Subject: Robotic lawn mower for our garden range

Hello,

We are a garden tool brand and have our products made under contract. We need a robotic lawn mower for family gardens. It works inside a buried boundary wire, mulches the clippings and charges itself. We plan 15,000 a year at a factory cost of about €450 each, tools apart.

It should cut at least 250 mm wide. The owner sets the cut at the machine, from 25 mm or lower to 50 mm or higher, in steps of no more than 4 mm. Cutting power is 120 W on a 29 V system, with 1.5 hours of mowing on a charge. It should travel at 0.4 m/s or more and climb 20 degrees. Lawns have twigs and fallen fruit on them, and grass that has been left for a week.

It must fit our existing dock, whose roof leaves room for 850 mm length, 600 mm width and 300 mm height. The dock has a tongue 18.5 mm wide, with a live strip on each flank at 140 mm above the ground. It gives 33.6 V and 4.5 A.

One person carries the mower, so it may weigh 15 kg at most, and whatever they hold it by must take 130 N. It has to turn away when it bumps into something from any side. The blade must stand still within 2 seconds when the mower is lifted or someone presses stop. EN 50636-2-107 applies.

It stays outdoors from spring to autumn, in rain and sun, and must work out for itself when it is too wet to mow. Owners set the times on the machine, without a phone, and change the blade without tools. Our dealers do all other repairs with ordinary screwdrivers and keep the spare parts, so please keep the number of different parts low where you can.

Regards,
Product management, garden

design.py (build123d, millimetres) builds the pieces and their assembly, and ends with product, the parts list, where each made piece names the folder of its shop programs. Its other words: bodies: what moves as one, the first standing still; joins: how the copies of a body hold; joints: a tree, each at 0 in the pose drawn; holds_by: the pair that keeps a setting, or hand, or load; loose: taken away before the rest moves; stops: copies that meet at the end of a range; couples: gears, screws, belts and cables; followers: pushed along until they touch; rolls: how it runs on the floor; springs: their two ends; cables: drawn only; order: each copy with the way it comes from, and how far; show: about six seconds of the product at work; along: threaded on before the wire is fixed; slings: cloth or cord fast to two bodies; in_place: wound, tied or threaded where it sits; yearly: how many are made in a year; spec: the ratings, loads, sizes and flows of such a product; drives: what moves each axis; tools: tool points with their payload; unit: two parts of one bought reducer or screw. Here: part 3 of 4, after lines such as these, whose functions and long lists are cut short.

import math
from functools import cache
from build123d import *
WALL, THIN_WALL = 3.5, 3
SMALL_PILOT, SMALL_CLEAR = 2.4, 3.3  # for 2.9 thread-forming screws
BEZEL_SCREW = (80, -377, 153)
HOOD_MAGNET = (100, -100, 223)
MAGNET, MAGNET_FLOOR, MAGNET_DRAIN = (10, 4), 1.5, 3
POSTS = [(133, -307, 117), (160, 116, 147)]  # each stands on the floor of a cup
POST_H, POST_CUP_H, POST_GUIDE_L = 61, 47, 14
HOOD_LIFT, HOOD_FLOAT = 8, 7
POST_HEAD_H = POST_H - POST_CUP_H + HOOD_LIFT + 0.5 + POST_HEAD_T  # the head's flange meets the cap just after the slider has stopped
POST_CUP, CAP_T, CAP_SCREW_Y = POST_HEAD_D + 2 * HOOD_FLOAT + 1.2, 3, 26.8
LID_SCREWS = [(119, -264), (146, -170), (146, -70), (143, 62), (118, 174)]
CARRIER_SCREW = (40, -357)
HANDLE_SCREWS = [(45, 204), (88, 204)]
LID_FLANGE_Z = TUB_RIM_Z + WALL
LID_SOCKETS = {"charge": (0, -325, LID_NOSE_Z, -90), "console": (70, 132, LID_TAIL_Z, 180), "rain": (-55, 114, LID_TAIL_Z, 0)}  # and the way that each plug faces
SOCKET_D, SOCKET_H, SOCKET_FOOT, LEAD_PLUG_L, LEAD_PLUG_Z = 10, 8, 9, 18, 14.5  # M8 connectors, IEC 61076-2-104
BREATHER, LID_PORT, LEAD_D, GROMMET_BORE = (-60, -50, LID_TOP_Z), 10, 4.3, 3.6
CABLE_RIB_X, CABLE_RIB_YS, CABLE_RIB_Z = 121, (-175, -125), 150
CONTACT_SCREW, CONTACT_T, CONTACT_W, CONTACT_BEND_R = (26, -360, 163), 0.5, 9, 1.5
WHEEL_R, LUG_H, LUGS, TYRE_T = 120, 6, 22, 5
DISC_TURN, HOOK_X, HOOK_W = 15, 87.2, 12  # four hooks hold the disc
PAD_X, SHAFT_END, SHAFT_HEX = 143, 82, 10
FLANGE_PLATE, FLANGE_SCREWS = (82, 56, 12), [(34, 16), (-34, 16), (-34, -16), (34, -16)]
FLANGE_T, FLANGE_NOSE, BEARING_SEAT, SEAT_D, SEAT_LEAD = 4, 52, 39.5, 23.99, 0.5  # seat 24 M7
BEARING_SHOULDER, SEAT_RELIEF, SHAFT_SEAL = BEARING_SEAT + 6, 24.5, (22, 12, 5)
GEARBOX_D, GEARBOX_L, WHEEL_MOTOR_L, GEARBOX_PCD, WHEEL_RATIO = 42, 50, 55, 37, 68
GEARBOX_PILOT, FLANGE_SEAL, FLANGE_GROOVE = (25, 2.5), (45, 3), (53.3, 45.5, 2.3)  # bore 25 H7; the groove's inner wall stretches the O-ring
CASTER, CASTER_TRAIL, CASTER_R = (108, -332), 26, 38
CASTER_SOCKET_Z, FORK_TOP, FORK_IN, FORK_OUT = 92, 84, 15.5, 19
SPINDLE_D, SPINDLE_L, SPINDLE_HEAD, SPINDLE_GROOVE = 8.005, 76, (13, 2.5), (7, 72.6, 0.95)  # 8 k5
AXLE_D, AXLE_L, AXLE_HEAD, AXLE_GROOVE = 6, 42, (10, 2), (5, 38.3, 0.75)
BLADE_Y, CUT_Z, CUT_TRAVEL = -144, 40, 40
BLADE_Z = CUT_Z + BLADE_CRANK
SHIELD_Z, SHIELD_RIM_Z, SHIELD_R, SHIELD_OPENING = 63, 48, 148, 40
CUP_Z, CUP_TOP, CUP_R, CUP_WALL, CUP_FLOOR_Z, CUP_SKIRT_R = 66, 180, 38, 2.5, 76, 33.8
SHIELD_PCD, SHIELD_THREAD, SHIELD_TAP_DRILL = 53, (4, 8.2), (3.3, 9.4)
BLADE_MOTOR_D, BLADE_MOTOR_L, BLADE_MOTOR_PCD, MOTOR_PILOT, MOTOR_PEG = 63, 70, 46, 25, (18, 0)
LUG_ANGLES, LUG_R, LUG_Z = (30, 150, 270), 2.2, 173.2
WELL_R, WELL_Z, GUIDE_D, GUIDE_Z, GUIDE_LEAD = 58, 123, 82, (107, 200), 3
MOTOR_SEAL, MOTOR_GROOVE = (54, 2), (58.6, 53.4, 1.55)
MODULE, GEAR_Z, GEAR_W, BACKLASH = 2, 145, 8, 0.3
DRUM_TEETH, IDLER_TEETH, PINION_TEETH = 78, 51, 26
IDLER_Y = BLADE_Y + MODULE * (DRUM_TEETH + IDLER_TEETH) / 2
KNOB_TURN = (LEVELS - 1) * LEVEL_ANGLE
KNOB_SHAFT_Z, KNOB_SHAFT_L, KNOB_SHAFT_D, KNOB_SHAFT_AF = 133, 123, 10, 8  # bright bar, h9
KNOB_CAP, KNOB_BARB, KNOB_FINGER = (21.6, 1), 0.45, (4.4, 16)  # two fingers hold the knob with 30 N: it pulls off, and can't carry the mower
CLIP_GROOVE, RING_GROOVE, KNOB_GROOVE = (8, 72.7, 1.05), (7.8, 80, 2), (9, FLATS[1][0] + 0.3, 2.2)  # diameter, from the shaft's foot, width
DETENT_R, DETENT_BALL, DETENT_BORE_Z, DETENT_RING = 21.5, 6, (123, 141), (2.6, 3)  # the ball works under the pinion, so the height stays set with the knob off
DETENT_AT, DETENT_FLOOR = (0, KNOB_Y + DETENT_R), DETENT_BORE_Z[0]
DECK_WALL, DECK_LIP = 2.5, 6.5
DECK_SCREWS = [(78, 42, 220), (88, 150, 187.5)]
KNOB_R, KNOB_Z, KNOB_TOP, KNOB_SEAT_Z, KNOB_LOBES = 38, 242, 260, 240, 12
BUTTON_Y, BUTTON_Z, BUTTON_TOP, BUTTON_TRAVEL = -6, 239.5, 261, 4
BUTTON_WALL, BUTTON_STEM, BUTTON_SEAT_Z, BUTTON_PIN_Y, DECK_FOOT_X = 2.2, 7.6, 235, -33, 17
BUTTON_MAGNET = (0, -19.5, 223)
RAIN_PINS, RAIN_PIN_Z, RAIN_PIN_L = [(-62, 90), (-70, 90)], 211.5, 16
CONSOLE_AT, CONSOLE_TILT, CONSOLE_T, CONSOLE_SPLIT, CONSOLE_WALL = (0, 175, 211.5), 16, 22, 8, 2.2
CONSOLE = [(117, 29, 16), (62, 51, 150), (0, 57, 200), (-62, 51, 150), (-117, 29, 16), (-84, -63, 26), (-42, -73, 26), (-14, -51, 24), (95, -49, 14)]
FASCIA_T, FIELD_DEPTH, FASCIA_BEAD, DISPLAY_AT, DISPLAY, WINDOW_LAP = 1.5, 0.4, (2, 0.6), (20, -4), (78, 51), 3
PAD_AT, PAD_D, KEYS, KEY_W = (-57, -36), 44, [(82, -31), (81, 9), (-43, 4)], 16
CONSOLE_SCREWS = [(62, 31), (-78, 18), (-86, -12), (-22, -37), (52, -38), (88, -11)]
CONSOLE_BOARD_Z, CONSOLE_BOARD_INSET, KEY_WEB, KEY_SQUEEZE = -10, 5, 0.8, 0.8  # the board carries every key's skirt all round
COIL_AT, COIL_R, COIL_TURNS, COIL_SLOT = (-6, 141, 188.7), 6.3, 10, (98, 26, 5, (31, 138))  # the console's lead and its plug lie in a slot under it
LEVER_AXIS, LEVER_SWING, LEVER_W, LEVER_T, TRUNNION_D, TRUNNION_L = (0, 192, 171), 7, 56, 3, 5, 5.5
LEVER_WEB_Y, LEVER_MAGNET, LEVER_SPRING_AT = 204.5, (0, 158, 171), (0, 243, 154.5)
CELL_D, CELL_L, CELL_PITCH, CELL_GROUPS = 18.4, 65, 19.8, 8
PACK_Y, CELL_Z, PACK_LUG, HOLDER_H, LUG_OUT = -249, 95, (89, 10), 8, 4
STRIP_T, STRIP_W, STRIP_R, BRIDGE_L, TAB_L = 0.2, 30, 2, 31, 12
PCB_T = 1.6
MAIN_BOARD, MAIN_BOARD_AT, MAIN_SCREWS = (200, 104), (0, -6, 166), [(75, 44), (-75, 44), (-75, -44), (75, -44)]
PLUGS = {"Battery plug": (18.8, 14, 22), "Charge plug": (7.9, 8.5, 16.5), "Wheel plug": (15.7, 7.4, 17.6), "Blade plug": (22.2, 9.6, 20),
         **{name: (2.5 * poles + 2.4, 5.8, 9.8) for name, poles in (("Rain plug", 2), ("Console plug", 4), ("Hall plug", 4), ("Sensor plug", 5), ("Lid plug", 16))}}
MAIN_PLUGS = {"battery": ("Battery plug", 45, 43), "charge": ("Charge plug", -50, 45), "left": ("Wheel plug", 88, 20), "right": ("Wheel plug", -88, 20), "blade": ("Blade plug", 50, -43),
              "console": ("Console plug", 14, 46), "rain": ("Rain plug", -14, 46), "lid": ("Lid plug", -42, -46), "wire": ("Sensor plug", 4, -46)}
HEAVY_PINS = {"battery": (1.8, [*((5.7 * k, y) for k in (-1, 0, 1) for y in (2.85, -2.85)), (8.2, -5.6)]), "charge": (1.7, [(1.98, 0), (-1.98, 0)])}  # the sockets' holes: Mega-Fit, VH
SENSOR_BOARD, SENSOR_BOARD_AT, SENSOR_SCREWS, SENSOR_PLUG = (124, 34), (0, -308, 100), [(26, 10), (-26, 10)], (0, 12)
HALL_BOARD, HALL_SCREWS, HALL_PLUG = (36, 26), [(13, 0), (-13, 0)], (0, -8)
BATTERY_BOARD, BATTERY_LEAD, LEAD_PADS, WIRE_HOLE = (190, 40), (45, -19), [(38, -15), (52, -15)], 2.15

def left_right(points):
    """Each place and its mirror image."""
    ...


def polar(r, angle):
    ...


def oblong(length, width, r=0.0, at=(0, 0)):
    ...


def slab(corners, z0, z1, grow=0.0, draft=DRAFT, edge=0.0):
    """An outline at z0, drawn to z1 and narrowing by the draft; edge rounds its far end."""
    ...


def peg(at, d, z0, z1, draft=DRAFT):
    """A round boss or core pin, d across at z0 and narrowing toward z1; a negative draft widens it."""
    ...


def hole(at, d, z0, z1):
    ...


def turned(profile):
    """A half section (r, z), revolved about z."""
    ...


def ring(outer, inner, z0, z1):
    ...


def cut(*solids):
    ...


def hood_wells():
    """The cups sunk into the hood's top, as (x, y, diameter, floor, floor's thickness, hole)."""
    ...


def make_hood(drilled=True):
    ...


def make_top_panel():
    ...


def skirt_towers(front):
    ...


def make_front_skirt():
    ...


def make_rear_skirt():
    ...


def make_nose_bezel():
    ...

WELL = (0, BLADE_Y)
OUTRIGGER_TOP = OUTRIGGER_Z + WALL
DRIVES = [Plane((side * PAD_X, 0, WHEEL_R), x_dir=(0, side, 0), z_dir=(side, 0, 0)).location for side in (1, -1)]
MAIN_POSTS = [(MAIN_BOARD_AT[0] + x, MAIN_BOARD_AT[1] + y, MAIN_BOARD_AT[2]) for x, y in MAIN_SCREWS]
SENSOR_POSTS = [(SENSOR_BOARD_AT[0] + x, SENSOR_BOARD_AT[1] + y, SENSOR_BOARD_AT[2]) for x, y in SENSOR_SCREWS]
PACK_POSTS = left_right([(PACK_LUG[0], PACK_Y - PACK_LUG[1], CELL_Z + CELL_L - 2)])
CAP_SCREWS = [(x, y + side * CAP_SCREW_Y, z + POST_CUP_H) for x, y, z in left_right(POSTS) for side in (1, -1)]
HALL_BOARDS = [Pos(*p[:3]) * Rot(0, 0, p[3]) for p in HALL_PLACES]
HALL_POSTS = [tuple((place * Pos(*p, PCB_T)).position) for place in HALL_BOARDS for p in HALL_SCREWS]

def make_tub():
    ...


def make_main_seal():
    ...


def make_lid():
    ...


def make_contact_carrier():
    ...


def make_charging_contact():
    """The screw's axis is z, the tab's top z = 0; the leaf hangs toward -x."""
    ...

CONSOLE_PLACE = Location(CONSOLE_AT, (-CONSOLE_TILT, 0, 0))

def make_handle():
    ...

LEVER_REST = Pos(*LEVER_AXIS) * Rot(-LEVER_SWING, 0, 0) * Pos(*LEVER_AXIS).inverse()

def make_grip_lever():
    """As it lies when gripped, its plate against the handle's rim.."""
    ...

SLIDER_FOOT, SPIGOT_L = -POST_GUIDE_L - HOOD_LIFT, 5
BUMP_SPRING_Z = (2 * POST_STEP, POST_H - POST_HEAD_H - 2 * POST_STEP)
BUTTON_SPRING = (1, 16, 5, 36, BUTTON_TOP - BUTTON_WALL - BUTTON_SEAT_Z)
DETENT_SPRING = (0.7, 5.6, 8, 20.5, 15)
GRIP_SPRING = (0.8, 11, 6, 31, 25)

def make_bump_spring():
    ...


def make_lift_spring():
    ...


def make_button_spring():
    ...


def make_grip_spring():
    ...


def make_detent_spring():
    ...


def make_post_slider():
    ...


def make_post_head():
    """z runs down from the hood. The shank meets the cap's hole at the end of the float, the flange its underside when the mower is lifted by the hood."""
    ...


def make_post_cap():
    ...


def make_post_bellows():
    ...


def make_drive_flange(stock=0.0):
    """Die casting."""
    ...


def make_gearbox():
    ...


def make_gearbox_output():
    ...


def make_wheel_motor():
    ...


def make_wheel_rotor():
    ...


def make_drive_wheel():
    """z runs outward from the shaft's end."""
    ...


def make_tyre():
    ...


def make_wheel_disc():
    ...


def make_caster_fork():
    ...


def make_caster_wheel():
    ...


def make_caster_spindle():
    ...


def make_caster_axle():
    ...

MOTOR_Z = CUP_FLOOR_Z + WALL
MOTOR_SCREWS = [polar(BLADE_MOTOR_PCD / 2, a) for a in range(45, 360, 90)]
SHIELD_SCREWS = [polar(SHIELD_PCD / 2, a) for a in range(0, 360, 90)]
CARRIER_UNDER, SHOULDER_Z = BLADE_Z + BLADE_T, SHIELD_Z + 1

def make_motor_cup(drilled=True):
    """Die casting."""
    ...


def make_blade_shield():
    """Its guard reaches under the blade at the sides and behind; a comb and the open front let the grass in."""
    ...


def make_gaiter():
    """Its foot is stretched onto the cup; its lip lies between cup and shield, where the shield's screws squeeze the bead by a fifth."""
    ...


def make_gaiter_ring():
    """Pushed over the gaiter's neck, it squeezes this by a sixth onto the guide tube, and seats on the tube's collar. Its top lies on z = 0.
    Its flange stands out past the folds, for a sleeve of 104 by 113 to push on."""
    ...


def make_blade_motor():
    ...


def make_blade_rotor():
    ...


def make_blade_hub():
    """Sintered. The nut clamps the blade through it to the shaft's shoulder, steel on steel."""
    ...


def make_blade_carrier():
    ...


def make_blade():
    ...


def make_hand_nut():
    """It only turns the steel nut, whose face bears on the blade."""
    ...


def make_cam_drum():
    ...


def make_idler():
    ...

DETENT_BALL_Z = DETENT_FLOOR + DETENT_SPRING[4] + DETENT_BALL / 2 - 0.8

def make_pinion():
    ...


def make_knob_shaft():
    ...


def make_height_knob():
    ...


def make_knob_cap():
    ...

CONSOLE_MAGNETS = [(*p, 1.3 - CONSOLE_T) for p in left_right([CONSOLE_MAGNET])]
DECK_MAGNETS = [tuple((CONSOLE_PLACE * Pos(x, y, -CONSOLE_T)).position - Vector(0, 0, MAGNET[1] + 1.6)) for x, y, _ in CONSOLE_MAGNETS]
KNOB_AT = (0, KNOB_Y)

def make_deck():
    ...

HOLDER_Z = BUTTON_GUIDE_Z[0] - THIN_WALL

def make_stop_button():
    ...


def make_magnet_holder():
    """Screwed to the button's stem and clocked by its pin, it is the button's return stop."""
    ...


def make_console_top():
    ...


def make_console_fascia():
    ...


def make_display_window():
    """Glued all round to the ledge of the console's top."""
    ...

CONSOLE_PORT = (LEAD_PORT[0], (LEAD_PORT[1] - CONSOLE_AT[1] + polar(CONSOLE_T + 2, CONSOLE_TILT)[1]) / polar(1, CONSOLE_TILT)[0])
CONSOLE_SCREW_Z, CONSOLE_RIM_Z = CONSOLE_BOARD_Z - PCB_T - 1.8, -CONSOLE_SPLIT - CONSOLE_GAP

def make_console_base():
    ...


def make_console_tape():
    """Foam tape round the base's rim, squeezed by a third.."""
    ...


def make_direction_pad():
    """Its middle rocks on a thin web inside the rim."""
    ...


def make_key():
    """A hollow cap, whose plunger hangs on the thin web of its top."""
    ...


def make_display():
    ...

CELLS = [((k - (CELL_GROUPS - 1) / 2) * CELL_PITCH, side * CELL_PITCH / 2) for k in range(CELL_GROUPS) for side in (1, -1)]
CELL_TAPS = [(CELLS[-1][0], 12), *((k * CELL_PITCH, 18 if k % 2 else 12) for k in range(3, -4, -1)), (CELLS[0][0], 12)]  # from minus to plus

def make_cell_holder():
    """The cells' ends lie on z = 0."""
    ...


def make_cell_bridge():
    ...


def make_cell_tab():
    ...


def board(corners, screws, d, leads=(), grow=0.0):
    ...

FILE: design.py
def make_main_board():
    leads = [(MAIN_PLUGS[name][1] + x, MAIN_PLUGS[name][2] + y, d) for name, (d, pins) in HEAVY_PINS.items() for x, y in pins]
    return board(oblong(*MAIN_BOARD, 3), MAIN_SCREWS, 3.2, leads)


def make_sensor_board():
    return board(oblong(*SENSOR_BOARD, 3), SENSOR_SCREWS, 3.2)


def make_hall_board():
    return board(oblong(*HALL_BOARD, 2), HALL_SCREWS, 3.2)


def make_battery_board():
    return board(oblong(*BATTERY_BOARD, 8), left_right([PACK_LUG]), 4.3, [(*p, WIRE_HOLE) for p in (CELL_TAPS[0], CELL_TAPS[-1], *LEAD_PADS)])


def make_console_board():
    return board(CONSOLE, CONSOLE_SCREWS, 3.2, grow=-CONSOLE_BOARD_INSET)


# ======== Bought parts
def make_plug(size):
    with BuildPart() as plug:
        add(slab(oblong(*size[:2]), 0, size[2] * 0.62, draft=0))
        add(slab(oblong(size[0] - 1.2, size[1] - 1.2), 1, size[2], draft=0))
        add(slab(oblong(4, 2.4, 0, (0, size[1] / 2)), size[2] * 0.4, size[2] * 0.9, draft=0))
    return plug.part


def make_lid_socket():
    """The lid's face is z = 0; the flange seals under the lid."""
    with BuildPart() as socket:
        add([hole((0, 0), SOCKET_D, -WALL, SOCKET_H), hole((0, 0), 14, -WALL - 3, -WALL), hole((0, 0), 9, -WALL - SOCKET_FOOT, -WALL)])
        cut(hole((0, 0), 8, 0, SOCKET_H))
    return socket.part


def make_socket_nut():
    with BuildPart() as nut:
        with BuildSketch():
            RegularPolygon(6.5, 6, major_radius=False)
            Circle(SOCKET_D / 2, mode=Mode.SUBTRACT)
        extrude(amount=2.5)
    return nut.part


def make_lead_plug():
    """Its lead leaves toward +x."""
    with BuildPart() as plug:
        add([hole((0, 0), 8, 1.5, LEAD_PLUG_Z + 4), hole((0, 0), SOCKET_D, SOCKET_H, SOCKET_H + 3), Plane.YZ.location * peg((0, LEAD_PLUG_Z), 7, 0, LEAD_PLUG_L, 2)])
    return plug.part


def make_screw(d, length, head, height, tip):
    with BuildPart() as screw:
        add(turned([(0, -length), (d / 2 - tip * 0.5, -length), (d / 2, tip - length), (d / 2, 0), (head / 2, 0), (head / 2, height * 0.55), (head / 3, height), (0, height)]))
        with BuildSketch(Plane.XY.offset(height)):
            Rectangle(d * 1.1, d * 0.3)  # cross recess
            Rectangle(d * 0.3, d * 1.1)
        extrude(amount=-height * 0.6, mode=Mode.SUBTRACT)
    return screw.part


def make_tapping_screw(d, length):
    return make_screw(d, length, 1.9 * d, 0.83 * d, 0.8 * d)


def make_ring(outer, inner, height):
    """Washers, bearing rings, seals and receptacles."""
    with BuildPart() as part:
        add(ring(outer, inner, 0, height))
    return part.part


def make_rod(d, length):
    with BuildPart() as rod:
        add(hole((0, 0), d, 0, length))
        chamfer(rod.edges().filter_by(GeomType.CIRCLE), 0.2)
    return rod.part


def make_o_ring(bore, cord):
    with BuildPart() as seal:
        Torus((bore + cord) / 2, cord / 2)
    return seal.part


def make_clip(groove, outer, t):
    with BuildPart() as clip:
        add(ring(outer, groove, 0, t))
        cut(slab(oblong(outer, groove * 0.84, 0, (outer / 2, 0)), 0, t, draft=0))
    return clip.part


def make_lock_nut():
    with BuildPart() as nut:
        with BuildSketch():
            RegularPolygon(6.5, 6, major_radius=False)
        extrude(amount=6.8)
        add(peg((0, 0), 12.2, 6.8, 9.2, 20))
        cut(hole((0, 0), 8, 0, 9.2))
    return nut.part


def make_cable_tie():
    with BuildPart() as tie:
        add([ring(LEAD_D + 2.2, LEAD_D, -2.5, 0), slab(oblong(4, 4.5, 0, (LEAD_D / 2 + 2.3, 0)), -2.5, 0, draft=0)])
    return tie.part


def make_ball():
    with BuildPart() as ball:
        Sphere(DETENT_BALL / 2)
    return ball.part


def make_cell():
    with BuildPart() as cell:
        add([hole((0, 0), CELL_D, 0, CELL_L - 1.2), hole((0, 0), 6.6, 1, CELL_L)])
    return cell.part


def make_port_plug(bore):
    """A grommet, or without a bore the breather; the wall's face is z = 0. The hole squeezes its neck."""
    r, neck = LID_PORT / 2, LID_PORT / 2 + 0.4
    with BuildPart() as plug:
        add(turned([(bore / 2, 2), (r + 1.5, 2), (r + 2.5, 0), (neck, 0), (neck, -WALL), (r + 1, -WALL), (r - 0.5, -WALL - 2.5), (bore / 2, -WALL - 2.5)]))
    return plug.part


# ======== Assembly
FLIP = Rot(180, 0, 0)
BLADE_AXIS = Pos(*WELL, 0)
WHEEL_HUBS = [drive * Pos(0, 0, SHAFT_END) for drive in DRIVES]
CASTERS = [Pos(*p, 0) for p in left_right([CASTER])]
CASTER_AXLES = [c * Pos(0, CASTER_TRAIL, CASTER_R) * Rot(0, 90, 0) for c in CASTERS]
CASTER_BEARINGS = [c * Pos(0, 0, z) for c in CASTERS for z in (CASTER_SOCKET_Z, OUTRIGGER_TOP - 7)]
SPINDLE_Z = FORK_TOP - 3.5
POST_PLACES = left_right(POSTS)
CELL_TOP = CELL_Z + CELL_L
MAIN_TOP = Pos(*MAIN_BOARD_AT) * Pos(0, 0, PCB_T)
PACK = Pos(0, PACK_Y) * Rot(0, 0, 180)
CONSOLE_GROMMET = CONSOLE_PLACE * Pos(*CONSOLE_PORT, -CONSOLE_T) * FLIP
PORTS = {name: Pos(*p[:3]) * Rot(0, 0, p[3]) for name, p in LID_SOCKETS.items()}
FENDER_T = 1.2


def from_above(p, z):
    return Pos(p[0], p[1], z)


def from_below(p, z):
    return Pos(p[0], p[1], z) * FLIP


def plug_turn(p):
    """The plugs at the board's ends lie along them."""
    return math.copysign(90, p[0]) if abs(p[0]) > 80 else 0


def on_main(name):
    p = MAIN_PLUGS[name][1:]
    return MAIN_TOP * Pos(*p) * Rot(0, 0, plug_turn(p))


if __name__ == "__main__":
    screw, long_screw, small_screw = make_tapping_screw(3.9, 13), make_tapping_screw(3.9, 19), make_tapping_screw(2.9, 9.5)
    gear_screw, motor_screw, wheel_screw = make_screw(3, 10, 5.6, 2.4, 0.4), make_screw(4, 10, 8, 3.1, 0.5), make_screw(6, 16, 12, 4.6, 0.6)
    flange, gearbox, output, motor, rotor = make_drive_flange(), make_gearbox(), make_gearbox_output(), make_wheel_motor(), make_wheel_rotor()
    wheel, tyre, disc = make_drive_wheel(), make_tyre(), make_wheel_disc()
    fork, caster_wheel, spindle, axle = make_caster_fork(), make_caster_wheel(), make_caster_spindle(), make_caster_axle()
    slider, head, boot, bump_spring, lift_spring = make_post_slider(), make_post_head(), make_post_bellows(), make_bump_spring(), make_lift_spring()
    cell, holder, bridge, tab, hall, key, contact = make_cell(), make_cell_holder(), make_cell_bridge(), make_cell_tab(), make_hall_board(), make_key(), make_charging_contact()
    plug, fender = {name: make_plug(size) for name, size in PLUGS.items()}, make_ring(20, 4.3, FENDER_T)
    cap, magnet, socket, socket_nut, lead_plug = make_post_cap(), make_rod(*MAGNET), make_lid_socket(), make_socket_nut(), make_lead_plug()
    assembly = Compound(children=[
        Location() * make_tub(),  # Tub-1
        Location() * make_main_seal(),  # Main seal-1
        Location() * make_lid(),  # Lid-1
        *[from_above(p, LID_FLANGE_Z) * screw for p in left_right(LID_SCREWS)],  # Lid screw
        *[port * socket for port in PORTS.values()],  # Lid socket
        *[port * socket_nut for port in PORTS.values()],  # Socket nut
        *[port * lead_plug for port in PORTS.values()],  # Lead plug
        Pos(*BREATHER) * make_port_plug(0),  # Breather-1
        LEVER_REST * make_grip_lever(),  # Grip lever-1
        LEVER_REST * Pos(*LEVER_MAGNET) * magnet,  # Lever magnet-1
        Pos(*LEVER_SPRING_AT) * make_grip_spring(),  # Grip spring-1
        Location() * make_handle(),  # Handle-1
        *[from_above(p, LID_FLANGE_Z + WALL) * long_screw for p in left_right(HANDLE_SCREWS)],  # Handle screw
        Location() * make_contact_carrier(),  # Contact carrier-1
        *[from_above(p, LID_FLANGE_Z + 2.5) * long_screw for p in left_right([CARRIER_SCREW])],  # Carrier screw
        *[Pos(*p) * Rot(0, 0, 180 * (p[0] < 0)) * contact for p in left_right([CONTACT_SCREW])],  # Charging contact
        *[from_below(p, p[2] - CONTACT_T) * small_screw for p in left_right([CONTACT_SCREW])],  # Contact screw
        # drives
        *[d * flange for d in DRIVES],  # Drive flange
        *[d * Pos(0, 0, FLANGE_GROOVE[2] - FLANGE_SEAL[1] / 2 + 0.1) * make_o_ring(*FLANGE_SEAL) for d in DRIVES],  # Flange seal
        *[d * from_above(p, FLANGE_T) * screw for d in DRIVES for p in FLANGE_SCREWS],  # Flange screw
        *[d * gearbox for d in DRIVES],  # Gearbox

        *[d * output for d in DRIVES],  # Gearbox output
        *[d * motor for d in DRIVES],  # Wheel motor
        *[d * rotor for d in DRIVES],  # Wheel rotor
        *[d * from_above(polar(GEARBOX_PCD / 2, a), FLANGE_T) * gear_screw for d in DRIVES for a in range(45, 360, 90)],  # Gearbox screw
        *[d * Pos(0, 0, BEARING_SEAT) * make_ring(24, 15.86, 6) for d in DRIVES],  # Wheel bearing outer
        *[d * Pos(0, 0, BEARING_SEAT) * make_ring(15.8, 12, 6) for d in DRIVES],  # Wheel bearing inner
        *[d * Pos(0, 0, BEARING_SHOULDER + 1) * make_ring(*SHAFT_SEAL) for d in DRIVES],  # Shaft seal
        *[h * wheel for h in WHEEL_HUBS],  # Drive wheel
        *[h * tyre for h in WHEEL_HUBS],  # Tyre
        *[h * Pos(0, 0, WALL) * make_ring(12, 6.4, 1.6) for h in WHEEL_HUBS],  # Wheel washer
        *[h * Pos(0, 0, WALL + 1.6) * wheel_screw for h in WHEEL_HUBS],  # Wheel screw
        *[h * Rot(0, 0, DISC_TURN) * disc for h in WHEEL_HUBS],  # Wheel disc
        # casters
        *[c * fork for c in CASTERS],  # Caster fork
        *[c * Pos(0, 0, SPINDLE_Z) * spindle for c in CASTERS],  # Caster spindle
        *[c * Pos(0, 0, SPINDLE_Z + SPINDLE_GROOVE[1]) * Rot(0, 0, 90) * make_clip(7, 14, 0.9) for c in CASTERS],  # Spindle clip
        *[b * make_ring(22, 12.56, 7) for b in CASTER_BEARINGS],  # Caster bearing outer
        *[b * make_ring(12.5, 8, 7) for b in CASTER_BEARINGS],  # Caster bearing inner
        *[a * caster_wheel for a in CASTER_AXLES],  # Caster wheel
        *[a * Pos(0, 0, -FORK_OUT) * axle for a in CASTER_AXLES],  # Caster axle
        *[a * Pos(0, 0, AXLE_GROOVE[1] - FORK_OUT) * make_clip(5, 11, 0.7) for a in CASTER_AXLES],  # Axle clip
        # mowing unit
        BLADE_AXIS * make_motor_cup(),  # Motor cup-1
        BLADE_AXIS * Pos(0, 0, MOTOR_Z - MOTOR_GROOVE[2] / 2) * make_o_ring(*MOTOR_SEAL),  # Motor seal-1
        BLADE_AXIS * make_blade_motor(),  # Blade motor-1
        BLADE_AXIS * make_blade_rotor(),  # Blade rotor-1
        BLADE_AXIS * make_blade_shield(),  # Blade shield-1
        *[BLADE_AXIS * from_below(p, CUP_FLOOR_Z) * motor_screw for p in MOTOR_SCREWS],  # Motor screw
        *[BLADE_AXIS * from_below(p, SHIELD_Z) * motor_screw for p in SHIELD_SCREWS],  # Shield screw
        BLADE_AXIS * Pos(0, 0, CUP_Z) * make_gaiter(),  # Gaiter-1
        BLADE_AXIS * Pos(0, 0, WELL_Z - WALL) * make_gaiter_ring(),  # Gaiter ring-1
        BLADE_AXIS * make_blade_hub(),  # Blade hub-1
        BLADE_AXIS * make_blade_carrier(),  # Blade carrier-1
        BLADE_AXIS * make_blade(),  # Blade-1
        BLADE_AXIS * make_hand_nut(),  # Hand nut-1
        from_below(WELL, BLADE_Z) * make_lock_nut(),  # Lock nut-1
        # cutting height
        BLADE_AXIS * make_cam_drum(),  # Cam drum-1
        Pos(0, IDLER_Y) * make_idler(),  # Idler-1
        Pos(0, IDLER_Y, GEAR_Z + 11.3) * fender,  # Idler washer-1
        Pos(0, IDLER_Y, GEAR_Z + 11.3 + FENDER_T) * screw,  # Idler screw-1
        Pos(*KNOB_AT) * make_pinion(),  # Pinion-1
        Pos(*KNOB_AT, KNOB_SHAFT_Z) * make_knob_shaft(),  # Knob shaft-1
        Pos(*KNOB_AT, KNOB_SHAFT_Z + CLIP_GROOVE[1]) * make_clip(8, 16, 1),  # Shaft clip-1
        Pos(*KNOB_AT, KNOB_SHAFT_Z + RING_GROOVE[1] + 1) * make_o_ring(7.5, 1.5),  # Knob shaft seal-1
        Pos(*KNOB_AT) * make_height_knob(),  # Height knob-1
        Pos(*KNOB_AT, KNOB_TOP - KNOB_CAP[1]) * make_knob_cap(),  # Knob cap-1
        Pos(*DETENT_AT, DETENT_FLOOR) * make_detent_spring(),  # Detent spring-1
        Pos(*DETENT_AT, DETENT_BALL_Z) * make_ball(),  # Detent ball-1
        # battery and boards
        PACK * Pos(0, 0, CELL_Z) * Rot(0, 0, 180) * holder,  # Cell holder-1
        PACK * Pos(0, 0, CELL_TOP) * Rot(0, 180, 0) * holder,  # Cell holder-2
        *[PACK * (from_below(p, CELL_TOP) if k // 2 % 2 else from_above(p, CELL_Z)) * cell for k, p in enumerate(CELLS)],  # Cell
        *[PACK * Pos((k + 1 - CELL_GROUPS / 2) * CELL_PITCH, 0, CELL_TOP if k % 2 else CELL_Z - STRIP_T) * bridge for k in range(CELL_GROUPS - 1)],  # Cell bridge
        *[PACK * Pos(x, 0, CELL_TOP) * tab for x in (CELLS[0][0], CELLS[-1][0])],  # Cell tab
        PACK * Pos(0, 0, CELL_TOP + LUG_OUT) * make_battery_board(),  # Battery board-1
        *[from_above(p, CELL_TOP + LUG_OUT + PCB_T) * long_screw for p in PACK_POSTS],  # Battery screw
        Pos(*MAIN_BOARD_AT) * make_main_board(),  # Main board-1
        *[from_above(p, p[2] + PCB_T) * small_screw for p in MAIN_POSTS],  # Main board screw
        on_main("battery") * plug["Battery plug"],  # Battery plug-1
        on_main("charge") * plug["Charge plug"],  # Charge plug-1
        *[on_main(side) * plug["Wheel plug"] for side in ("left", "right")],  # Wheel plug
        on_main("blade") * plug["Blade plug"],  # Blade plug-1
        on_main("console") * plug["Console plug"],  # Console plug-1
        on_main("rain") * plug["Rain plug"],  # Rain plug-1
        on_main("lid") * plug["Lid plug"],  # Lid plug-1
        on_main("wire") * plug["Sensor plug"],  # Sensor plug-2
        Pos(*SENSOR_BOARD_AT) * make_sensor_board(),  # Sensor board-1
        Pos(*SENSOR_BOARD_AT) * from_above(SENSOR_PLUG, PCB_T) * plug["Sensor plug"],  # Sensor plug-1
        *[from_above(p, p[2] + PCB_T) * small_screw for p in SENSOR_POSTS],  # Sensor board screw
        *[place * hall for place in HALL_BOARDS],  # Hall board
        *[place * from_below(HALL_PLUG, 0) * plug["Hall plug"] for place in HALL_BOARDS],  # Hall plug
        *[from_below(p, p[2] - PCB_T) * small_screw for p in HALL_POSTS],  # Hall board screw
        # deck and controls
        Location() * make_deck(),  # Deck-1
        *[from_above(p, p[2] + DECK_WALL) * screw for p in left_right(DECK_SCREWS)],  # Deck screw
        *[from_above(p, RAIN_PIN_Z) * make_rod(3, RAIN_PIN_L) for p in RAIN_PINS],  # Rain electrode
        *[from_above(p, RAIN_PIN_Z - 5) * make_ring(4.2, 3, 11) for p in RAIN_PINS],  # Rain receptacle
        *[Pos(*p) * magnet for p in DECK_MAGNETS],  # Deck magnet
        Location() * make_stop_button(),  # Stop button-1
        Pos(0, BUTTON_Y, BUTTON_SEAT_Z) * make_button_spring(),  # Button spring-1
        Location() * make_magnet_holder(),  # Magnet holder-1
        Pos(*BUTTON_MAGNET) * magnet,  # Button magnet-1
        from_below((0, BUTTON_Y), HOLDER_Z) * screw,  # Button screw-1
        CONSOLE_PLACE * make_console_base(),  # Console base-1
        CONSOLE_GROMMET * make_port_plug(GROMMET_BORE),  # Grommet-1
        CONSOLE_GROMMET * Pos(0, 0, -WALL - 3) * make_cable_tie(),  # Cable tie-1
        *[CONSOLE_PLACE * Pos(*p) * magnet for p in CONSOLE_MAGNETS],  # Console magnet
        CONSOLE_PLACE * Pos(0, 0, CONSOLE_RIM_Z) * make_console_tape(),  # Console tape-1
        CONSOLE_PLACE * make_console_top(),  # Console top-1
        CONSOLE_PLACE * make_console_fascia(),  # Console fascia-1
        CONSOLE_PLACE * Pos(*DISPLAY_AT, -FASCIA_T) * make_display_window(),  # Display window-1
        CONSOLE_PLACE * Pos(0, 0, CONSOLE_BOARD_Z - PCB_T) * make_console_board(),  # Console board-1
        CONSOLE_PLACE * Pos(*DISPLAY_AT) * make_display(),  # Display-1
        CONSOLE_PLACE * Pos(*PAD_AT) * make_direction_pad(),  # Direction pad-1
        *[CONSOLE_PLACE * Pos(*p) * key for p in KEYS],  # Key
        *[CONSOLE_PLACE * from_below(p, CONSOLE_SCREW_Z) * small_screw for p in CONSOLE_SCREWS],  # Console screw
        # posts and hood
        *[Pos(*p) * slider for p in POST_PLACES],  # Post slider
        *[from_above(p, p[2] + SLIDER_FOOT) * lift_spring for p in POST_PLACES],  # Lift spring
        *[from_below(p, p[2] + SLIDER_FOOT) * fender for p in POST_PLACES],  # Post washer
        *[from_below(p, p[2] + SLIDER_FOOT - FENDER_T) * screw for p in POST_PLACES],  # Post screw
        *[from_above(p, p[2] + BUMP_SPRING_Z[0]) * bump_spring for p in POST_PLACES],  # Bump spring
        *[from_below(p, p[2] + POST_H) * head for p in POST_PLACES],  # Post head
        *[Pos(*p) * boot for p in POST_PLACES],  # Post bellows
        *[from_above(p, p[2] + POST_CUP_H) * cap for p in POST_PLACES],  # Post cap
        *[from_above(p, p[2] + CAP_T) * screw for p in CAP_SCREWS],  # Cap screw
        Location() * make_hood(),  # Hood-1
        *[from_above(p, p[2] + POST_H + THIN_WALL) * screw for p in POST_PLACES],  # Hood screw
        *[Pos(*p) * magnet for p in left_right([HOOD_MAGNET])],  # Hood magnet
        Location() * make_top_panel(),  # Top panel-1
        *[from_below(w, w[3] - w[4]) * small_screw for w in hood_wells() if w[5] == SMALL_CLEAR],  # Panel screw
        Location() * make_nose_bezel(),  # Nose bezel-1
        *[from_below(p, p[2] - 2.5) * screw for p in left_right([BEZEL_SCREW])],  # Bezel screw
        Location() * make_front_skirt(),  # Front skirt-1
        Location() * make_rear_skirt(),  # Rear skirt-1
        *[from_below(p, p[2] - WALL) * screw for p in skirt_towers(True) + skirt_towers(False)],  # Skirt screw
    ])


# ======== Product
def copies(name, first, last=None):
    return [f"{name}-{k}" for k in (range(first, last + 1) if last else range(1, first + 1))]


def made(name, material, finish, **more):
    return {name: {"folder": name.lower().replace(" ", "_"), "material": material, "finish": finish, **more}}


def bought(what, *names, **more):
    return {name: {"bought": what, **more} for name in names}


def machine_screw(d, pitch, length, extra, grams, *names):
    """A pan head with a cross recess."""
    return bought(f"pan head screw M{d} x {length} with cross recess, ISO 7045, {extra}", *names, material="steel", finish="zinc steel", grams=grams,
                  threads=[{"male": True, "d": d, "pitch": pitch, "from": [0, 0, 0], "to": [0, 0, 0.5 - length]}])


def tapped(d, pitch, places, z0, z1):
    return [{"male": False, "d": d, "pitch": pitch, "from": [*p, z0], "to": [*p, z1]} for p in places]


def put(pieces, way, travel):
    return {"put": [pieces] if isinstance(pieces, str) else pieces, "from": list(way), "travel": travel}


def group(name, way, travel, first, *steps):
    """Pieces that are put together aside and go in as one."""
    return [{"group": name, "steps": [{"put": [first] if isinstance(first, str) else first}, *steps]}, put("@" + name, way, travel)]


def lead(d, finish, start, end, *points):
    """A cable through the points, with its direction at each end; a point is on the chassis unless it names a body."""
    places = [Vector(p[:3]) for p in points]
    ways = [Vector(start), *((b - a).normalized() for a, b in zip(places, places[2:])), Vector(end)]
    return {"d": d, "finish": finish, "through": [[p[3] if len(p) > 3 else "chassis", list(place), list(way)] for p, place, way in zip(points, places, ways)]}


def plug_top(name, along=0):
    return tuple((on_main(name) * Pos(along, 0, PLUGS[MAIN_PLUGS[name][0]][2])).position)


def on_pack(x, y, z):
    return tuple((PACK * Pos(x, y, z)).position)


def plug_tail(name):
    """Where a lead leaves its plug on the lid."""
    return tuple((PORTS[name] * Pos(LEAD_PLUG_L, 0, LEAD_PLUG_Z)).position)


def under_socket(name):
    return [tuple((PORTS[name] * Pos(0, 0, -WALL - SOCKET_FOOT - drop)).position) for drop in (0, 3)]


def along_ribs(side, level):
    return [(side * CABLE_RIB_X, y, CABLE_RIB_Z - level) for y in CABLE_RIB_YS]


def console_coil():
    x, y, z = COIL_AT
    return [(x + LEAD_D * k / 4, y - polar(COIL_R, 90 * k)[0], z - polar(COIL_R, 90 * k)[1]) for k in range(4 * COIL_TURNS)]


def hall_plug_end(k):
    return tuple((HALL_BOARDS[k] * Pos(*HALL_PLUG, -PLUGS["Hall plug"][2])).position)


UP, DOWN, LEFT, RIGHT, REAR, FRONT = (0, 0, 1), (0, 0, -1), (1, 0, 0), (-1, 0, 0), (0, 1, 0), (0, -1, 0)
CONSOLE_UP = tuple(Plane(CONSOLE_PLACE).z_dir)
CONSOLE_DOWN = tuple(-v for v in CONSOLE_UP)
ORANGE, WHITE, GREY, DARK, BLACK = "#f47a10 plastic", "#f0f0ee plastic", "#d4d6d6 plastic", "#2e2f31 plastic", "#1c1c1e plastic"
GEAR_MOTOR = "brushless motor 29 V 30 W 2600 rpm with Hall sensors and planetary gearbox 42 mm 68:1"
BLADE_MOTOR = "brushless motor 63 mm 29 V 120 W 3150 rpm with Hall sensors, thermistor and two sealed bearings"
SIDES = ((1, "left", (1, 0, 0)), (2, "right", (-1, 0, 0)))
BLADE_RPM, WHEEL_RPM = 3150, 38
MAIN_SOCKETS = ["Battery plug-1", "Charge plug-1", *copies("Wheel plug", 2), "Blade plug-1", "Console plug-1", "Rain plug-1", "Lid plug-1", "Sensor plug-2"]

product = {
    "name": "Robotic lawn mower",
    "yearly": 15000,
    "pieces": {
        **made("Hood", "ASA", ORANGE), **made("Top panel", "ASA", WHITE), **made("Nose bezel", "ASA", BLACK),
        **made("Front skirt", "PP", DARK), **made("Rear skirt", "PP", DARK),
        **made("Tub", "PP-GF30", BLACK), **made("Lid", "PP-GF30", DARK), **made("Main seal", "silicone", "white rubber"), **made("Handle", "PP-GF30", BLACK),
        **made("Grip lever", "PA6-GF30", BLACK), **made("Grip spring", "stainless steel 304", "stainless steel"),
        **made("Contact carrier", "ASA", GREY), **made("Charging contact", "phosphor bronze", "nickel", flexible=True),
        **made("Drive flange", "aluminium A380", "aluminium"), **made("Drive wheel", "PP-GF30", DARK), **made("Tyre", "TPE", "#2a2a2c rubber"), **made("Wheel disc", "ASA", WHITE),
        **made("Caster fork", "PA6-GF30", BLACK), **made("Caster wheel", "PA6", BLACK),
        **made("Caster spindle", "stainless steel 304", "stainless steel"), **made("Caster axle", "stainless steel 304", "stainless steel"),
        **made("Motor cup", "aluminium A380", "aluminium", threads=tapped(SHIELD_THREAD[0], 0.7, SHIELD_SCREWS, CUP_Z, CUP_Z + SHIELD_THREAD[1])),
        **made("Blade shield", "PP-GF30", DARK), **made("Gaiter", "rubber EPDM", "black rubber"), **made("Gaiter ring", "PP-GF30", BLACK),
        **made("Blade hub", "sintered stainless steel", "stainless steel"), **made("Blade carrier", "PA6-GF30", BLACK), **made("Blade", "steel C45", "zinc steel"), **made("Hand nut", "PA6-GF30", BLACK),
        **made("Cam drum", "acetal (POM)", WHITE), **made("Idler", "PA6", GREY), **made("Pinion", "acetal (POM)", WHITE),
        **made("Knob shaft", "aluminium 6061-T6", "aluminium"),
        **made("Height knob", "ASA", DARK), **made("Knob cap", "ASA", DARK), **made("Detent spring", "stainless steel 304", "stainless steel"),
        **made("Cell holder", "PC-ABS V0", BLACK), **made("Cell bridge", "steel DC01", "nickel"), **made("Cell tab", "steel DC01", "nickel"),
        **made("Battery board", "FR4", "green"), **made("Main board", "FR4", "green"), **made("Sensor board", "FR4", "green"),
        **made("Hall board", "FR4", "green"), **made("Console board", "FR4", "green"),
        **made("Deck", "ASA", GREY), **made("Stop button", "ASA", "#e0201c plastic"), **made("Magnet holder", "ASA", BLACK), **made("Button spring", "stainless steel 304", "stainless steel"),
        **made("Console base", "ASA", GREY), **made("Console top", "ASA", "#e2e3e1 plastic"), **made("Console fascia", "ASA", "#343c48 plastic"), **made("Display window", "PC", "clear"),
        **made("Direction pad", "silicone", "black rubber"), **made("Key", "silicone", "dark grey rubber"),
        **made("Post slider", "acetal (POM)", WHITE), **made("Post head", "acetal (POM)", WHITE), **made("Post cap", "PA6-GF30", BLACK), **made("Post bellows", "rubber EPDM", "black rubber"),
        **made("Bump spring", "stainless steel 304", "stainless steel"), **made("Lift spring", "stainless steel 304", "stainless steel"),
        **bought("TAPPING 3.9x13 with cross recess", "Lid screw", "Flange screw", "Idler screw", "Deck screw", "Button screw", "Post screw", "Cap screw", "Hood screw", "Bezel screw", "Skirt screw"),
        **bought("TAPPING 3.9x19 with cross recess", "Handle screw", "Carrier screw", "Battery screw"),
        **bought("TAPPING 2.9x9.5 with cross recess", "Contact screw", "Main board screw", "Sensor board screw", "Hall board screw", "Panel screw"),
        **bought("TAPPING 2.9x9.5 with cross recess and a seal under the head", "Console screw"),
        **machine_screw(3, 0.5, 10, "locking patch and a seal under the head", 0.9, "Gearbox screw"), **machine_screw(4, 0.7, 10, "locking patch", 1.9, "Motor screw", "Shield screw"),
        **machine_screw(6, 1, 16, "locking patch", 6.6, "Wheel screw"),
        **bought("ISO7089 M6", "Wheel washer"), **bought("ISO7040 M8", "Lock nut"),
        **bought("fender washer 4.3 x 20 x 1.2", "Idler washer", "Post washer", material="stainless steel 304", finish="stainless steel", grams=3),
        **bought("DIN6799 7", "Spindle clip"), **bought("DIN6799 5", "Axle clip"), **bought("DIN6799 8", "Shaft clip"),
        **bought("BEARING 608-2RS", "Caster bearing outer", "Caster bearing inner"), **bought("BEARING 6901", "Wheel bearing outer", "Wheel bearing inner"),
        **bought("ORING 45x3", "Flange seal"), **bought("ORING 54x2", "Motor seal"), **bought("ORING 7.5x1.5", "Knob shaft seal"),
        **bought("radial shaft seal 12 x 22 x 5", "Shaft seal", material="rubber NBR", finish="black rubber", grams=3),
        **bought(GEAR_MOTOR, "Gearbox", finish="steel", material="steel", grams=230, threads=tapped(3, 0.5, [polar(GEARBOX_PCD / 2, a) for a in range(45, 360, 90)], 0, -8)),
        **bought(GEAR_MOTOR, "Gearbox output", finish="steel", material="steel", grams=190, threads=tapped(6, 1, [(0, 0)], SHAFT_END, SHAFT_END - 16)),
        **bought(GEAR_MOTOR, "Wheel motor", finish="black paint", material="steel", grams=320), **bought(GEAR_MOTOR, "Wheel rotor", finish="steel", material="steel", grams=120),
        **bought(BLADE_MOTOR, "Blade motor", finish="black paint", material="steel", grams=760, threads=tapped(4, 0.7, MOTOR_SCREWS, MOTOR_Z, MOTOR_Z + 9)),
        **bought(BLADE_MOTOR, "Blade rotor", finish="steel", material="steel", grams=340,
                 threads=[{"male": True, "d": 8, "pitch": 1.25, "from": [0, 0, CARRIER_UNDER - 1], "to": [0, 0, CUT_Z + 0.2]}]),
        **bought("BALL 6", "Detent ball"), **bought("MAGNET 10x4", "Hood magnet", "Deck magnet", "Console magnet", "Button magnet", "Lever magnet"),
        **bought("lithium-ion cell 18650 3.6 V 2250 mAh", "Cell", material="steel", finish="#3f9c8c plastic", grams=45),
        **bought("grooved pin 3 x 16, ISO 8740", "Rain electrode", material="stainless steel 304", finish="stainless steel", grams=0.9),
        **bought("crimp receptacle for a pin of 3, tinned", "Rain receptacle", material="phosphor bronze", finish="nickel", grams=0.5),
        **bought("circular connector M8 4-pole 4 A IP67, panel socket for rear mounting M10 x 0.75, with seal", "Lid socket", material="brass", finish="nickel", grams=6,
                 threads=[{"male": True, "d": SOCKET_D, "pitch": 0.75, "from": [0, 0, -2], "to": [0, 0, SOCKET_H]}, *tapped(8, 1, [(0, 0)], SOCKET_H, 0)]),
        **bought("panel nut M10 x 0.75", "Socket nut", material="brass", finish="nickel", grams=1.5, threads=tapped(SOCKET_D, 0.75, [(0, 0)], 0, 2.5)),
        **bought("circular connector M8 4-pole 4 A IP67, angled plug moulded onto its lead", "Lead plug", material="TPU", finish=BLACK, grams=5,
                 threads=[{"male": True, "d": 8, "pitch": 1, "from": [0, 0, 1.5], "to": [0, 0, SOCKET_H]}]),
        **bought("sealing grommet for a hole of 10, a wall of 3.5 and cable of 4 to 5", "Grommet", material="rubber EPDM", finish="black rubber", grams=1),
        **bought("cable tie 2.5 x 100", "Cable tie", material="PA6", finish=BLACK, grams=0.2),
        **bought("self-adhesive closed-cell foam tape 2 x 1.2", "Console tape", material="foam", finish="black rubber", grams=0.3),
        **bought("snap-in breather vent 10 mm with membrane", "Breather", material="TPE", finish="grey rubber", grams=1),
        **{name: {"bought": f"keyed connector {kind}, socket and plug", "material": "PA6", "finish": WHITE, "grams": grams} for name, kind, grams in (
            ("Battery plug", "6-pole 5.7 mm 23 A", 9), ("Charge plug", "2-pole 3.96 mm 10 A", 2), ("Wheel plug", "8-pole 3 mm 5 A", 3), ("Blade plug", "10-pole 4.2 mm 9 A", 7), ("Rain plug", "2-pole 2.5 mm", 0.5),
            ("Console plug", "4-pole 2.5 mm", 1), ("Hall plug", "4-pole 2.5 mm", 1), ("Sensor plug", "5-pole 2.5 mm", 1), ("Lid plug", "16-pole 2.5 mm", 3))},
        **bought("graphic LCD module 3.8 inch with backlight 3.3 V", "Display", material="glass", finish="#aab4b8 plastic", grams=45),
    },
    "bodies": {
        "chassis": ["Tub-1"],
        **{f"{side} wheel": [f"{n}-{k}" for n in ("Gearbox output", "Wheel bearing inner", "Drive wheel", "Tyre", "Wheel washer", "Wheel screw", "Wheel disc")] for k, side, _ in SIDES},
        **{f"{side} rotor": [f"Wheel rotor-{k}"] for k, side, _ in SIDES},
        **{f"{side} caster": [*(f"{n}-{k}" for n in ("Caster fork", "Caster spindle", "Spindle clip", "Caster axle", "Axle clip")), *copies("Caster bearing inner", 2 * k - 1, 2 * k)] for k, side, _ in SIDES},
        **{f"{side} caster wheel": [f"Caster wheel-{k}"] for k, side, _ in SIDES},
        "knob": ["Height knob-1", "Knob cap-1", "Knob shaft-1", "Pinion-1", "Shaft clip-1", "Knob shaft seal-1"],
        "idler": ["Idler-1"], "drum": ["Cam drum-1"], "detent": ["Detent ball-1"],
        "mowing unit": ["Motor cup-1", "Blade motor-1", "Blade shield-1", "Motor seal-1", "Gaiter-1", *copies("Motor screw", 4), *copies("Shield screw", 4)],
        "blade": ["Blade rotor-1", "Blade hub-1", "Blade carrier-1", "Blade-1", "Hand nut-1", "Lock nut-1"],
        "stop button": ["Stop button-1", "Magnet holder-1", "Button magnet-1", "Button screw-1"],
        "grip": ["Grip lever-1", "Lever magnet-1"],
        "console": ["Console base-1", "Console top-1", "Console fascia-1", "Display window-1", "Console board-1", "Display-1", "Direction pad-1", *copies("Key", 3), *copies("Console screw", 6),
                    *copies("Console magnet", 2), "Console tape-1", "Grommet-1", "Cable tie-1"],
        "posts": [c for n in ("Post slider", "Post washer", "Post screw", "Bump spring") for c in copies(n, 4)],
        "bellows": copies("Post bellows", 4),
        "hood": ["Hood-1", "Top panel-1", "Nose bezel-1", "Front skirt-1", "Rear skirt-1", *copies("Post head", 4), *copies("Hood screw", 4), *copies("Hood magnet", 2),
                 *copies("Panel screw", 6), *copies("Bezel screw", 2), *copies("Skirt screw", 12)],
    },
    "joins": [
        *([f"{a}-{k}", f"{b}-{k}", how] for k in (1, 2) for a, b, how in (
            ("Wheel bearing outer", "Drive flange", "press"), ("Shaft seal", "Drive flange", "press"), ("Wheel bearing inner", "Gearbox output", "press"),
            ("Tyre", "Drive wheel", "overmould"), ("Wheel disc", "Drive wheel", "snap"), ("Caster spindle", "Caster fork", "press"), ("Spindle clip", "Caster spindle", "snap"), ("Axle clip", "Caster axle", "snap"))),
        *([c, "Tub-1", "press"] for c in copies("Caster bearing outer", 4)),
        *([f"Bump spring-{k}", f"Post slider-{k}", "press"] for k in range(1, 5)),
        *([f"Caster bearing inner-{k}", f"Caster spindle-{(k + 1) // 2}", "press"] for k in range(1, 5)),
        ["Breather-1", "Lid-1", "snap"], ["Grommet-1", "Console base-1", "snap"],
        ["Button magnet-1", "Magnet holder-1", "glue"], ["Lever magnet-1", "Grip lever-1", "glue"],
        *([c, seat, "glue"] for name, seat in (("Hood", "Hood-1"), ("Deck", "Deck-1"), ("Console", "Console base-1")) for c in copies(f"{name} magnet", 2)),
        *([f"Rain electrode-{k}", seat, "press"] for k in (1, 2) for seat in ("Deck-1", f"Rain receptacle-{k}")),
        ["Knob cap-1", "Height knob-1", "glue"], ["Height knob-1", "Knob shaft-1", "snap"],
        ["Shaft clip-1", "Knob shaft-1", "snap"], ["Lock nut-1", "Hand nut-1", "press"], ["Blade hub-1", "Blade carrier-1", "press"],
        # the collar only centres the gaiter ring; the squeezed rubber holds it
        ["Gaiter ring-1", "Tub-1", "press"], ["Gaiter-1", "Tub-1", "clamp"],
        ["Gaiter-1", "Motor cup-1", "clamp"],  # by the shield and its four screws
        ["Console fascia-1", "Console top-1", "glue"], ["Display window-1", "Console top-1", "glue"], ["Display-1", "Console board-1", "solder"], ["Console tape-1", "Console base-1", "glue"],
        *([f"Cell bridge-{k}", c, "weld"] for k in range(1, CELL_GROUPS) for c in copies("Cell", 2 * k - 1, 2 * k + 2)),
        *([f"Cell tab-{k}", c, "weld"] for k, first in ((1, 1), (2, 2 * CELL_GROUPS - 1)) for c in copies("Cell", first, first + 1)),
        *([c, "Main board-1", "solder"] for c in MAIN_SOCKETS),
        *([f"Hall plug-{k}", f"Hall board-{k}", "solder"] for k in range(1, 5)), ["Sensor plug-1", "Sensor board-1", "solder"],
    ],
    "joints": [
        *({"name": f"{side} wheel", "type": "hinge", "on": "chassis", "moves": f"{side} wheel", "at": [way[0] * (PAD_X + BEARING_SEAT), 0, WHEEL_R], "axis": LEFT} for _, side, way in SIDES),
        *({"name": f"{side} rotor", "type": "hinge", "on": "chassis", "moves": f"{side} rotor", "at": [way[0] * (PAD_X - GEARBOX_L), 0, WHEEL_R], "axis": LEFT} for _, side, way in SIDES),
        *({"name": f"{side} swivel", "type": "hinge", "on": "chassis", "moves": f"{side} caster", "at": [way[0] * CASTER[0], CASTER[1], CASTER_SOCKET_Z], "axis": UP} for _, side, way in SIDES),
        *({"name": f"{side} caster wheel", "type": "hinge", "on": f"{side} caster", "moves": f"{side} caster wheel", "at": [way[0] * CASTER[0], CASTER[1] + CASTER_TRAIL, CASTER_R], "axis": LEFT} for _, side, way in SIDES),
        {"name": "height knob", "type": "hinge", "on": "chassis", "moves": "knob", "at": [*KNOB_AT, KNOB_Z], "axis": UP, "range": [-KNOB_TURN / 2, KNOB_TURN / 2], "holds_by": ["Detent ball-1", "Pinion-1"]},
        {"name": "idler", "type": "hinge", "on": "chassis", "moves": "idler", "at": [0, IDLER_Y, GEAR_Z], "axis": UP},
        {"name": "cam drum", "type": "hinge", "on": "chassis", "moves": "drum", "at": [*WELL, GEAR_Z], "axis": UP},
        {"name": "detent", "type": "slide", "on": "chassis", "moves": "detent", "at": [*DETENT_AT, DETENT_BALL_Z], "axis": UP, "range": [-2, 0]},
        {"name": "cutting height", "type": "slide", "on": "chassis", "moves": "mowing unit", "at": [*WELL, LUG_Z], "axis": UP, "range": [-CUT_TRAVEL / 2, CUT_TRAVEL / 2]},
        {"name": "blade", "type": "hinge", "on": "mowing unit", "moves": "blade", "at": [*WELL, MOTOR_Z], "axis": UP},
        {"name": "stop button", "type": "slide", "on": "chassis", "moves": "stop button", "at": [0, BUTTON_Y, BUTTON_Z], "axis": DOWN, "range": [0, BUTTON_TRAVEL]},
        {"name": "grip lever", "type": "hinge", "on": "chassis", "moves": "grip", "at": LEVER_AXIS, "axis": LEFT, "range": [0, LEVER_SWING]},
        # two pairs of magnets hold the console in its recess; off them it is free as far as its lead reaches
        {"name": "console", "type": "slide", "on": "chassis", "moves": "console", "at": CONSOLE_AT, "axis": UP, "range": [0, 300], "loose": True},
        {"name": "hood lift", "type": "slide", "on": "chassis", "moves": "posts", "at": POSTS[0], "axis": UP, "range": [0, HOOD_LIFT]},
        # the hood has no slideway: it floats on four coil springs that bend inside their bellows
        {"name": "hood sway", "type": "slide", "on": "posts", "moves": "bellows", "at": POSTS[0], "axis": LEFT, "range": [-HOOD_FLOAT, HOOD_FLOAT]},
        {"name": "hood bump", "type": "slide", "on": "bellows", "moves": "hood", "at": [*POSTS[0][:2], POSTS[0][2] + POST_H - POST_HEAD_H], "axis": REAR, "range": [-HOOD_FLOAT, HOOD_FLOAT]},
    ],
    "stops": [
        *({"joint": "height knob", "at": side * KNOB_TURN / 2, "between": ["Height knob-1", "Deck-1"]} for side in (1, -1)),
        {"joint": "stop button", "at": 0, "between": ["Magnet holder-1", "Deck-1"]}, {"joint": "stop button", "at": BUTTON_TRAVEL, "between": ["Stop button-1", "Deck-1"]},
        {"joint": "grip lever", "at": 0, "between": ["Grip lever-1", "Deck-1"]}, {"joint": "grip lever", "at": LEVER_SWING, "between": ["Grip lever-1", "Handle-1"]},
        {"joint": "hood lift", "at": 0, "between": ["Post slider-1", "Tub-1"]}, {"joint": "hood lift", "at": HOOD_LIFT, "between": ["Post washer-1", "Tub-1"]},
        *({"joint": joint, "at": side * HOOD_FLOAT, "between": ["Post head-1", "Post cap-1"]} for joint in ("hood sway", "hood bump") for side in (1, -1)),
    ],
    "couples": [
        *({"follows": f"{side} rotor", "drive": f"{side} wheel", "ratio": WHEEL_RATIO, "between": [f"Wheel rotor-{k}", f"Gearbox output-{k}"], "unit": True} for k, side, _ in SIDES),
        {"follows": "idler", "drive": "height knob", "ratio": -PINION_TEETH / IDLER_TEETH, "between": ["Idler-1", "Pinion-1"]},
        {"follows": "cam drum", "drive": "idler", "ratio": -IDLER_TEETH / DRUM_TEETH, "between": ["Cam drum-1", "Idler-1"]},
    ],
    "followers": [{"joint": "cutting height", "between": ["Motor cup-1", "Cam drum-1"], "toward": -1}, {"joint": "detent", "between": ["Detent ball-1", "Pinion-1"], "toward": 1}],
    "springs": [
        {"copy": "Detent spring-1", "from": ["chassis", [*DETENT_AT, DETENT_FLOOR]], "to": ["detent", [*DETENT_AT, DETENT_FLOOR + DETENT_SPRING[4]]]},
        {"copy": "Button spring-1", "from": ["chassis", [0, BUTTON_Y, BUTTON_SEAT_Z]], "to": ["stop button", [0, BUTTON_Y, BUTTON_SEAT_Z + BUTTON_SPRING[4]]]},
        {"copy": "Grip spring-1", "from": ["grip", LEVER_SPRING_AT], "to": ["chassis", [*LEVER_SPRING_AT[:2], LEVER_SPRING_AT[2] + GRIP_SPRING[4]]]},
        *({"copy": f"Lift spring-{k}", "from": ["chassis", [x, y, z - WALL]], "to": ["posts", [x, y, z + SLIDER_FOOT]]} for k, (x, y, z) in enumerate(POST_PLACES, 1)),
        *({"copy": f"Bump spring-{k}", "from": ["posts", [x, y, z + BUMP_SPRING_Z[0]]], "to": ["hood", [x, y, z + BUMP_SPRING_Z[1]]]} for k, (x, y, z) in enumerate(POST_PLACES, 1)),
    ],
    "slings": [["Gaiter-1", "chassis", "mowing unit"], *([c, "posts", "hood"] for c in copies("Post bellows", 4))],
    "drives": [
        *({"joint": f"{side} wheel", "by": [f"Wheel motor-{k}", f"Wheel rotor-{k}"], "rated": 4.5, "peak": 9, "speed": WHEEL_RPM * 6} for k, side, _ in SIDES),
        {"joint": "blade", "by": ["Blade motor-1", "Blade rotor-1"], "rated": 0.36, "peak": 0.7, "speed": BLADE_RPM * 6},
    ],
    "tools": [{"on": "Blade-1", "at": [*WELL, CUT_Z], "payload_kg": 0}],
    "rolls": {"along": FRONT, "wheels": [*([f"{side} wheel", f"Tyre-{k}"] for k, side, _ in SIDES), *([f"{side} caster wheel", f"Caster wheel-{k}"] for k, side, _ in SIDES)]},
    # Supply rails
    #   PACK 29 V 4.5 Ah, 13 A peak: 8S2P cells -> battery board (cell monitor, thermistor, two switches in the plus lead) -> battery lead -> 15 A fuse on the main board
    #   3.3 V 0.5 A, step-down converter from PACK or from the dock: controller, sensors and console
    #   dock 33.6 V 4.5 A, current limited, nose contacts -> charge lead, two poles of its connector each way -> fuse, charge switch and shunt on the main board -> PACK
    #   hibernation: the controller has the battery board open its switches and sleep; the dock wakes it by a core of the battery lead
    # Loads and inputs
    #   wheel motors, 1.3 A rated and 2.5 A peak: a three-phase driver each; phases and Hall sensors in one lead each
    #   stop button and grip lever: a magnet over a two-channel Hall board each, lid harness; a channel outside its window, or a reset, clears a latch,
    #   and the phases of all three motors are then shorted, which brakes them
    #   hood: a magnet over each of two more Hall boards, lid harness; the controller reads them, and tells bump from lift
    #   wire coils: sensor board lead;  console: coiled lead;  rain electrodes: rain lead; these two and the charge lead plug into the lid from outside
    # The leads that the lid carries hang in loops, so that it can be raised 150 mm to reach their plugs
    "cables": [
        lead(5, "red rubber", REAR, DOWN, on_pack(*BATTERY_LEAD, CELL_TOP + 8), (-34, -222, 175), (20, -223, 178), (75, -212, 172), (112, -200, 152), *along_ribs(1, 2), (120, -95, 152), (116, -60, 178),
             (84, -14, 196), (58, 22, 204), plug_top("battery")),
        *(lead(5, "black rubber", (-s, 0, 0), DOWN, (s * (PAD_X - GEARBOX_L - WHEEL_MOTOR_L), 10, WHEEL_R), (s * 24, 24, 121), (s * 36, 50, 123), (s * 66, 64, 127), (s * 100, 62, 142), (s * 114, 36, 172),
               (s * 112, 20, 197), (s * 98, 15, 205), plug_top(side)) for s, side in ((1, "left"), (-1, "right"))),

        lead(6, "black rubber", UP, DOWN, (-14, BLADE_Y + 10, MOTOR_Z + BLADE_MOTOR_L, "mowing unit"), (-18, BLADE_Y - 10, 169, "mowing unit"), (8, BLADE_Y - 19, 182, "mowing unit"),
             (18, BLADE_Y + 8, 200), (20, BLADE_Y + 38, 206.5), (37, -72, 207), plug_top("blade")),
        lead(LEAD_D, "grey rubber", UP, DOWN, (0, SENSOR_BOARD_AT[1] + SENSOR_PLUG[1], SENSOR_BOARD_AT[2] + PCB_T + PLUGS["Sensor plug"][2]), (-12, -292, 140), (-40, -282, 168), (-66, -255, 176), (-96, -222, 166),
             (-117, -198, 143), *along_ribs(-1, 9.5), (-118, -98, 143), (-84, -82, 164), (-48, -76, 186), (-8, -64, 192), plug_top("wire")),
        # lid harness: a branch from each Hall board
        lead(2.5, "grey rubber", DOWN, DOWN, hall_plug_end(0), (4, -22, 185), (16, -2, 188), (0, 16, 192), (-26, 8, 192), (-34, -16, 190), (-36, -42, 191), plug_top("lid", 5)),
        *(lead(2.5, "grey rubber", DOWN, DOWN, hall_plug_end(k), (s * 104, -106, 160), (s * 101, -102, 122), (s * 92, -86, 112), (s * 88, -72, 128), (s * 84, -68, 170), *way, plug_top("lid", along))
          for k, s, along, way in ((1, 1, 15, [(62, -70, 184), (20, -68, 197), (-16, -60, 197), (-25, -54, 188)]), (2, -1, -15, [(-74, -63, 188), (-61, -55, 189)]))),
        lead(2.5, "grey rubber", DOWN, DOWN, hall_plug_end(3), (-2, 148, 125), (-6, 130, 108), (-12, 108, 122), (-34, 80, 170), (-40, 48, 196), (-44, 0, 194), (-47, -42, 191), plug_top("lid", -5)),
        # charge lead: two cores of 0.34 mm2 from each contact to its plug, each on a pole of its own (1 and 2 plus, 3 and 4 minus); inside, all four from the socket on
        *(lead(1.4, colour, REAR, REAR, (s * (CONTACT_SCREW[0] + k), CONTACT_SCREW[1] + 4, CONTACT_SCREW[2] - CONTACT_T - 0.7), (s * (25 + k), -348, 164), (s * (21 + k), -344.5, 174), (s * (13 + k), -349, 183 + k), (s * 4, -350, 186 + k),
               (s, plug_tail("charge")[1], plug_tail("charge")[2] + k)) for s, colour in ((1, "red rubber"), (-1, "black rubber")) for k in (0.8, -0.8)),
        lead(LEAD_D, "black rubber", DOWN, DOWN, *under_socket("charge"), (-10, -315, 146), (-36, -300, 156), (-52, -272, 178), (-74, -240, 180), (-104, -214, 164), (-119, -196, 148),
             *along_ribs(-1, 4.5), (-120, -96, 150), (-117, -56, 178), (-104, -24, 198), (-76, 18, 203), (-56, 35, 199), plug_top("charge")),
        # console lead: coiled to its plug; inside, from the socket on
        lead(LEAD_D, "black rubber", CONSOLE_DOWN, LEFT, *((*(CONSOLE_GROMMET * Pos(0, 0, z)).position, "console") for z in (-10, 2)), *console_coil(), (42, 133, 193), plug_tail("console")),
        lead(LEAD_D, "black rubber", DOWN, DOWN, *under_socket("console"), (69, 134, 135), (54, 136, 112), (34, 118, 120), (26, 84, 168), (19, 54, 192), plug_top("console")),
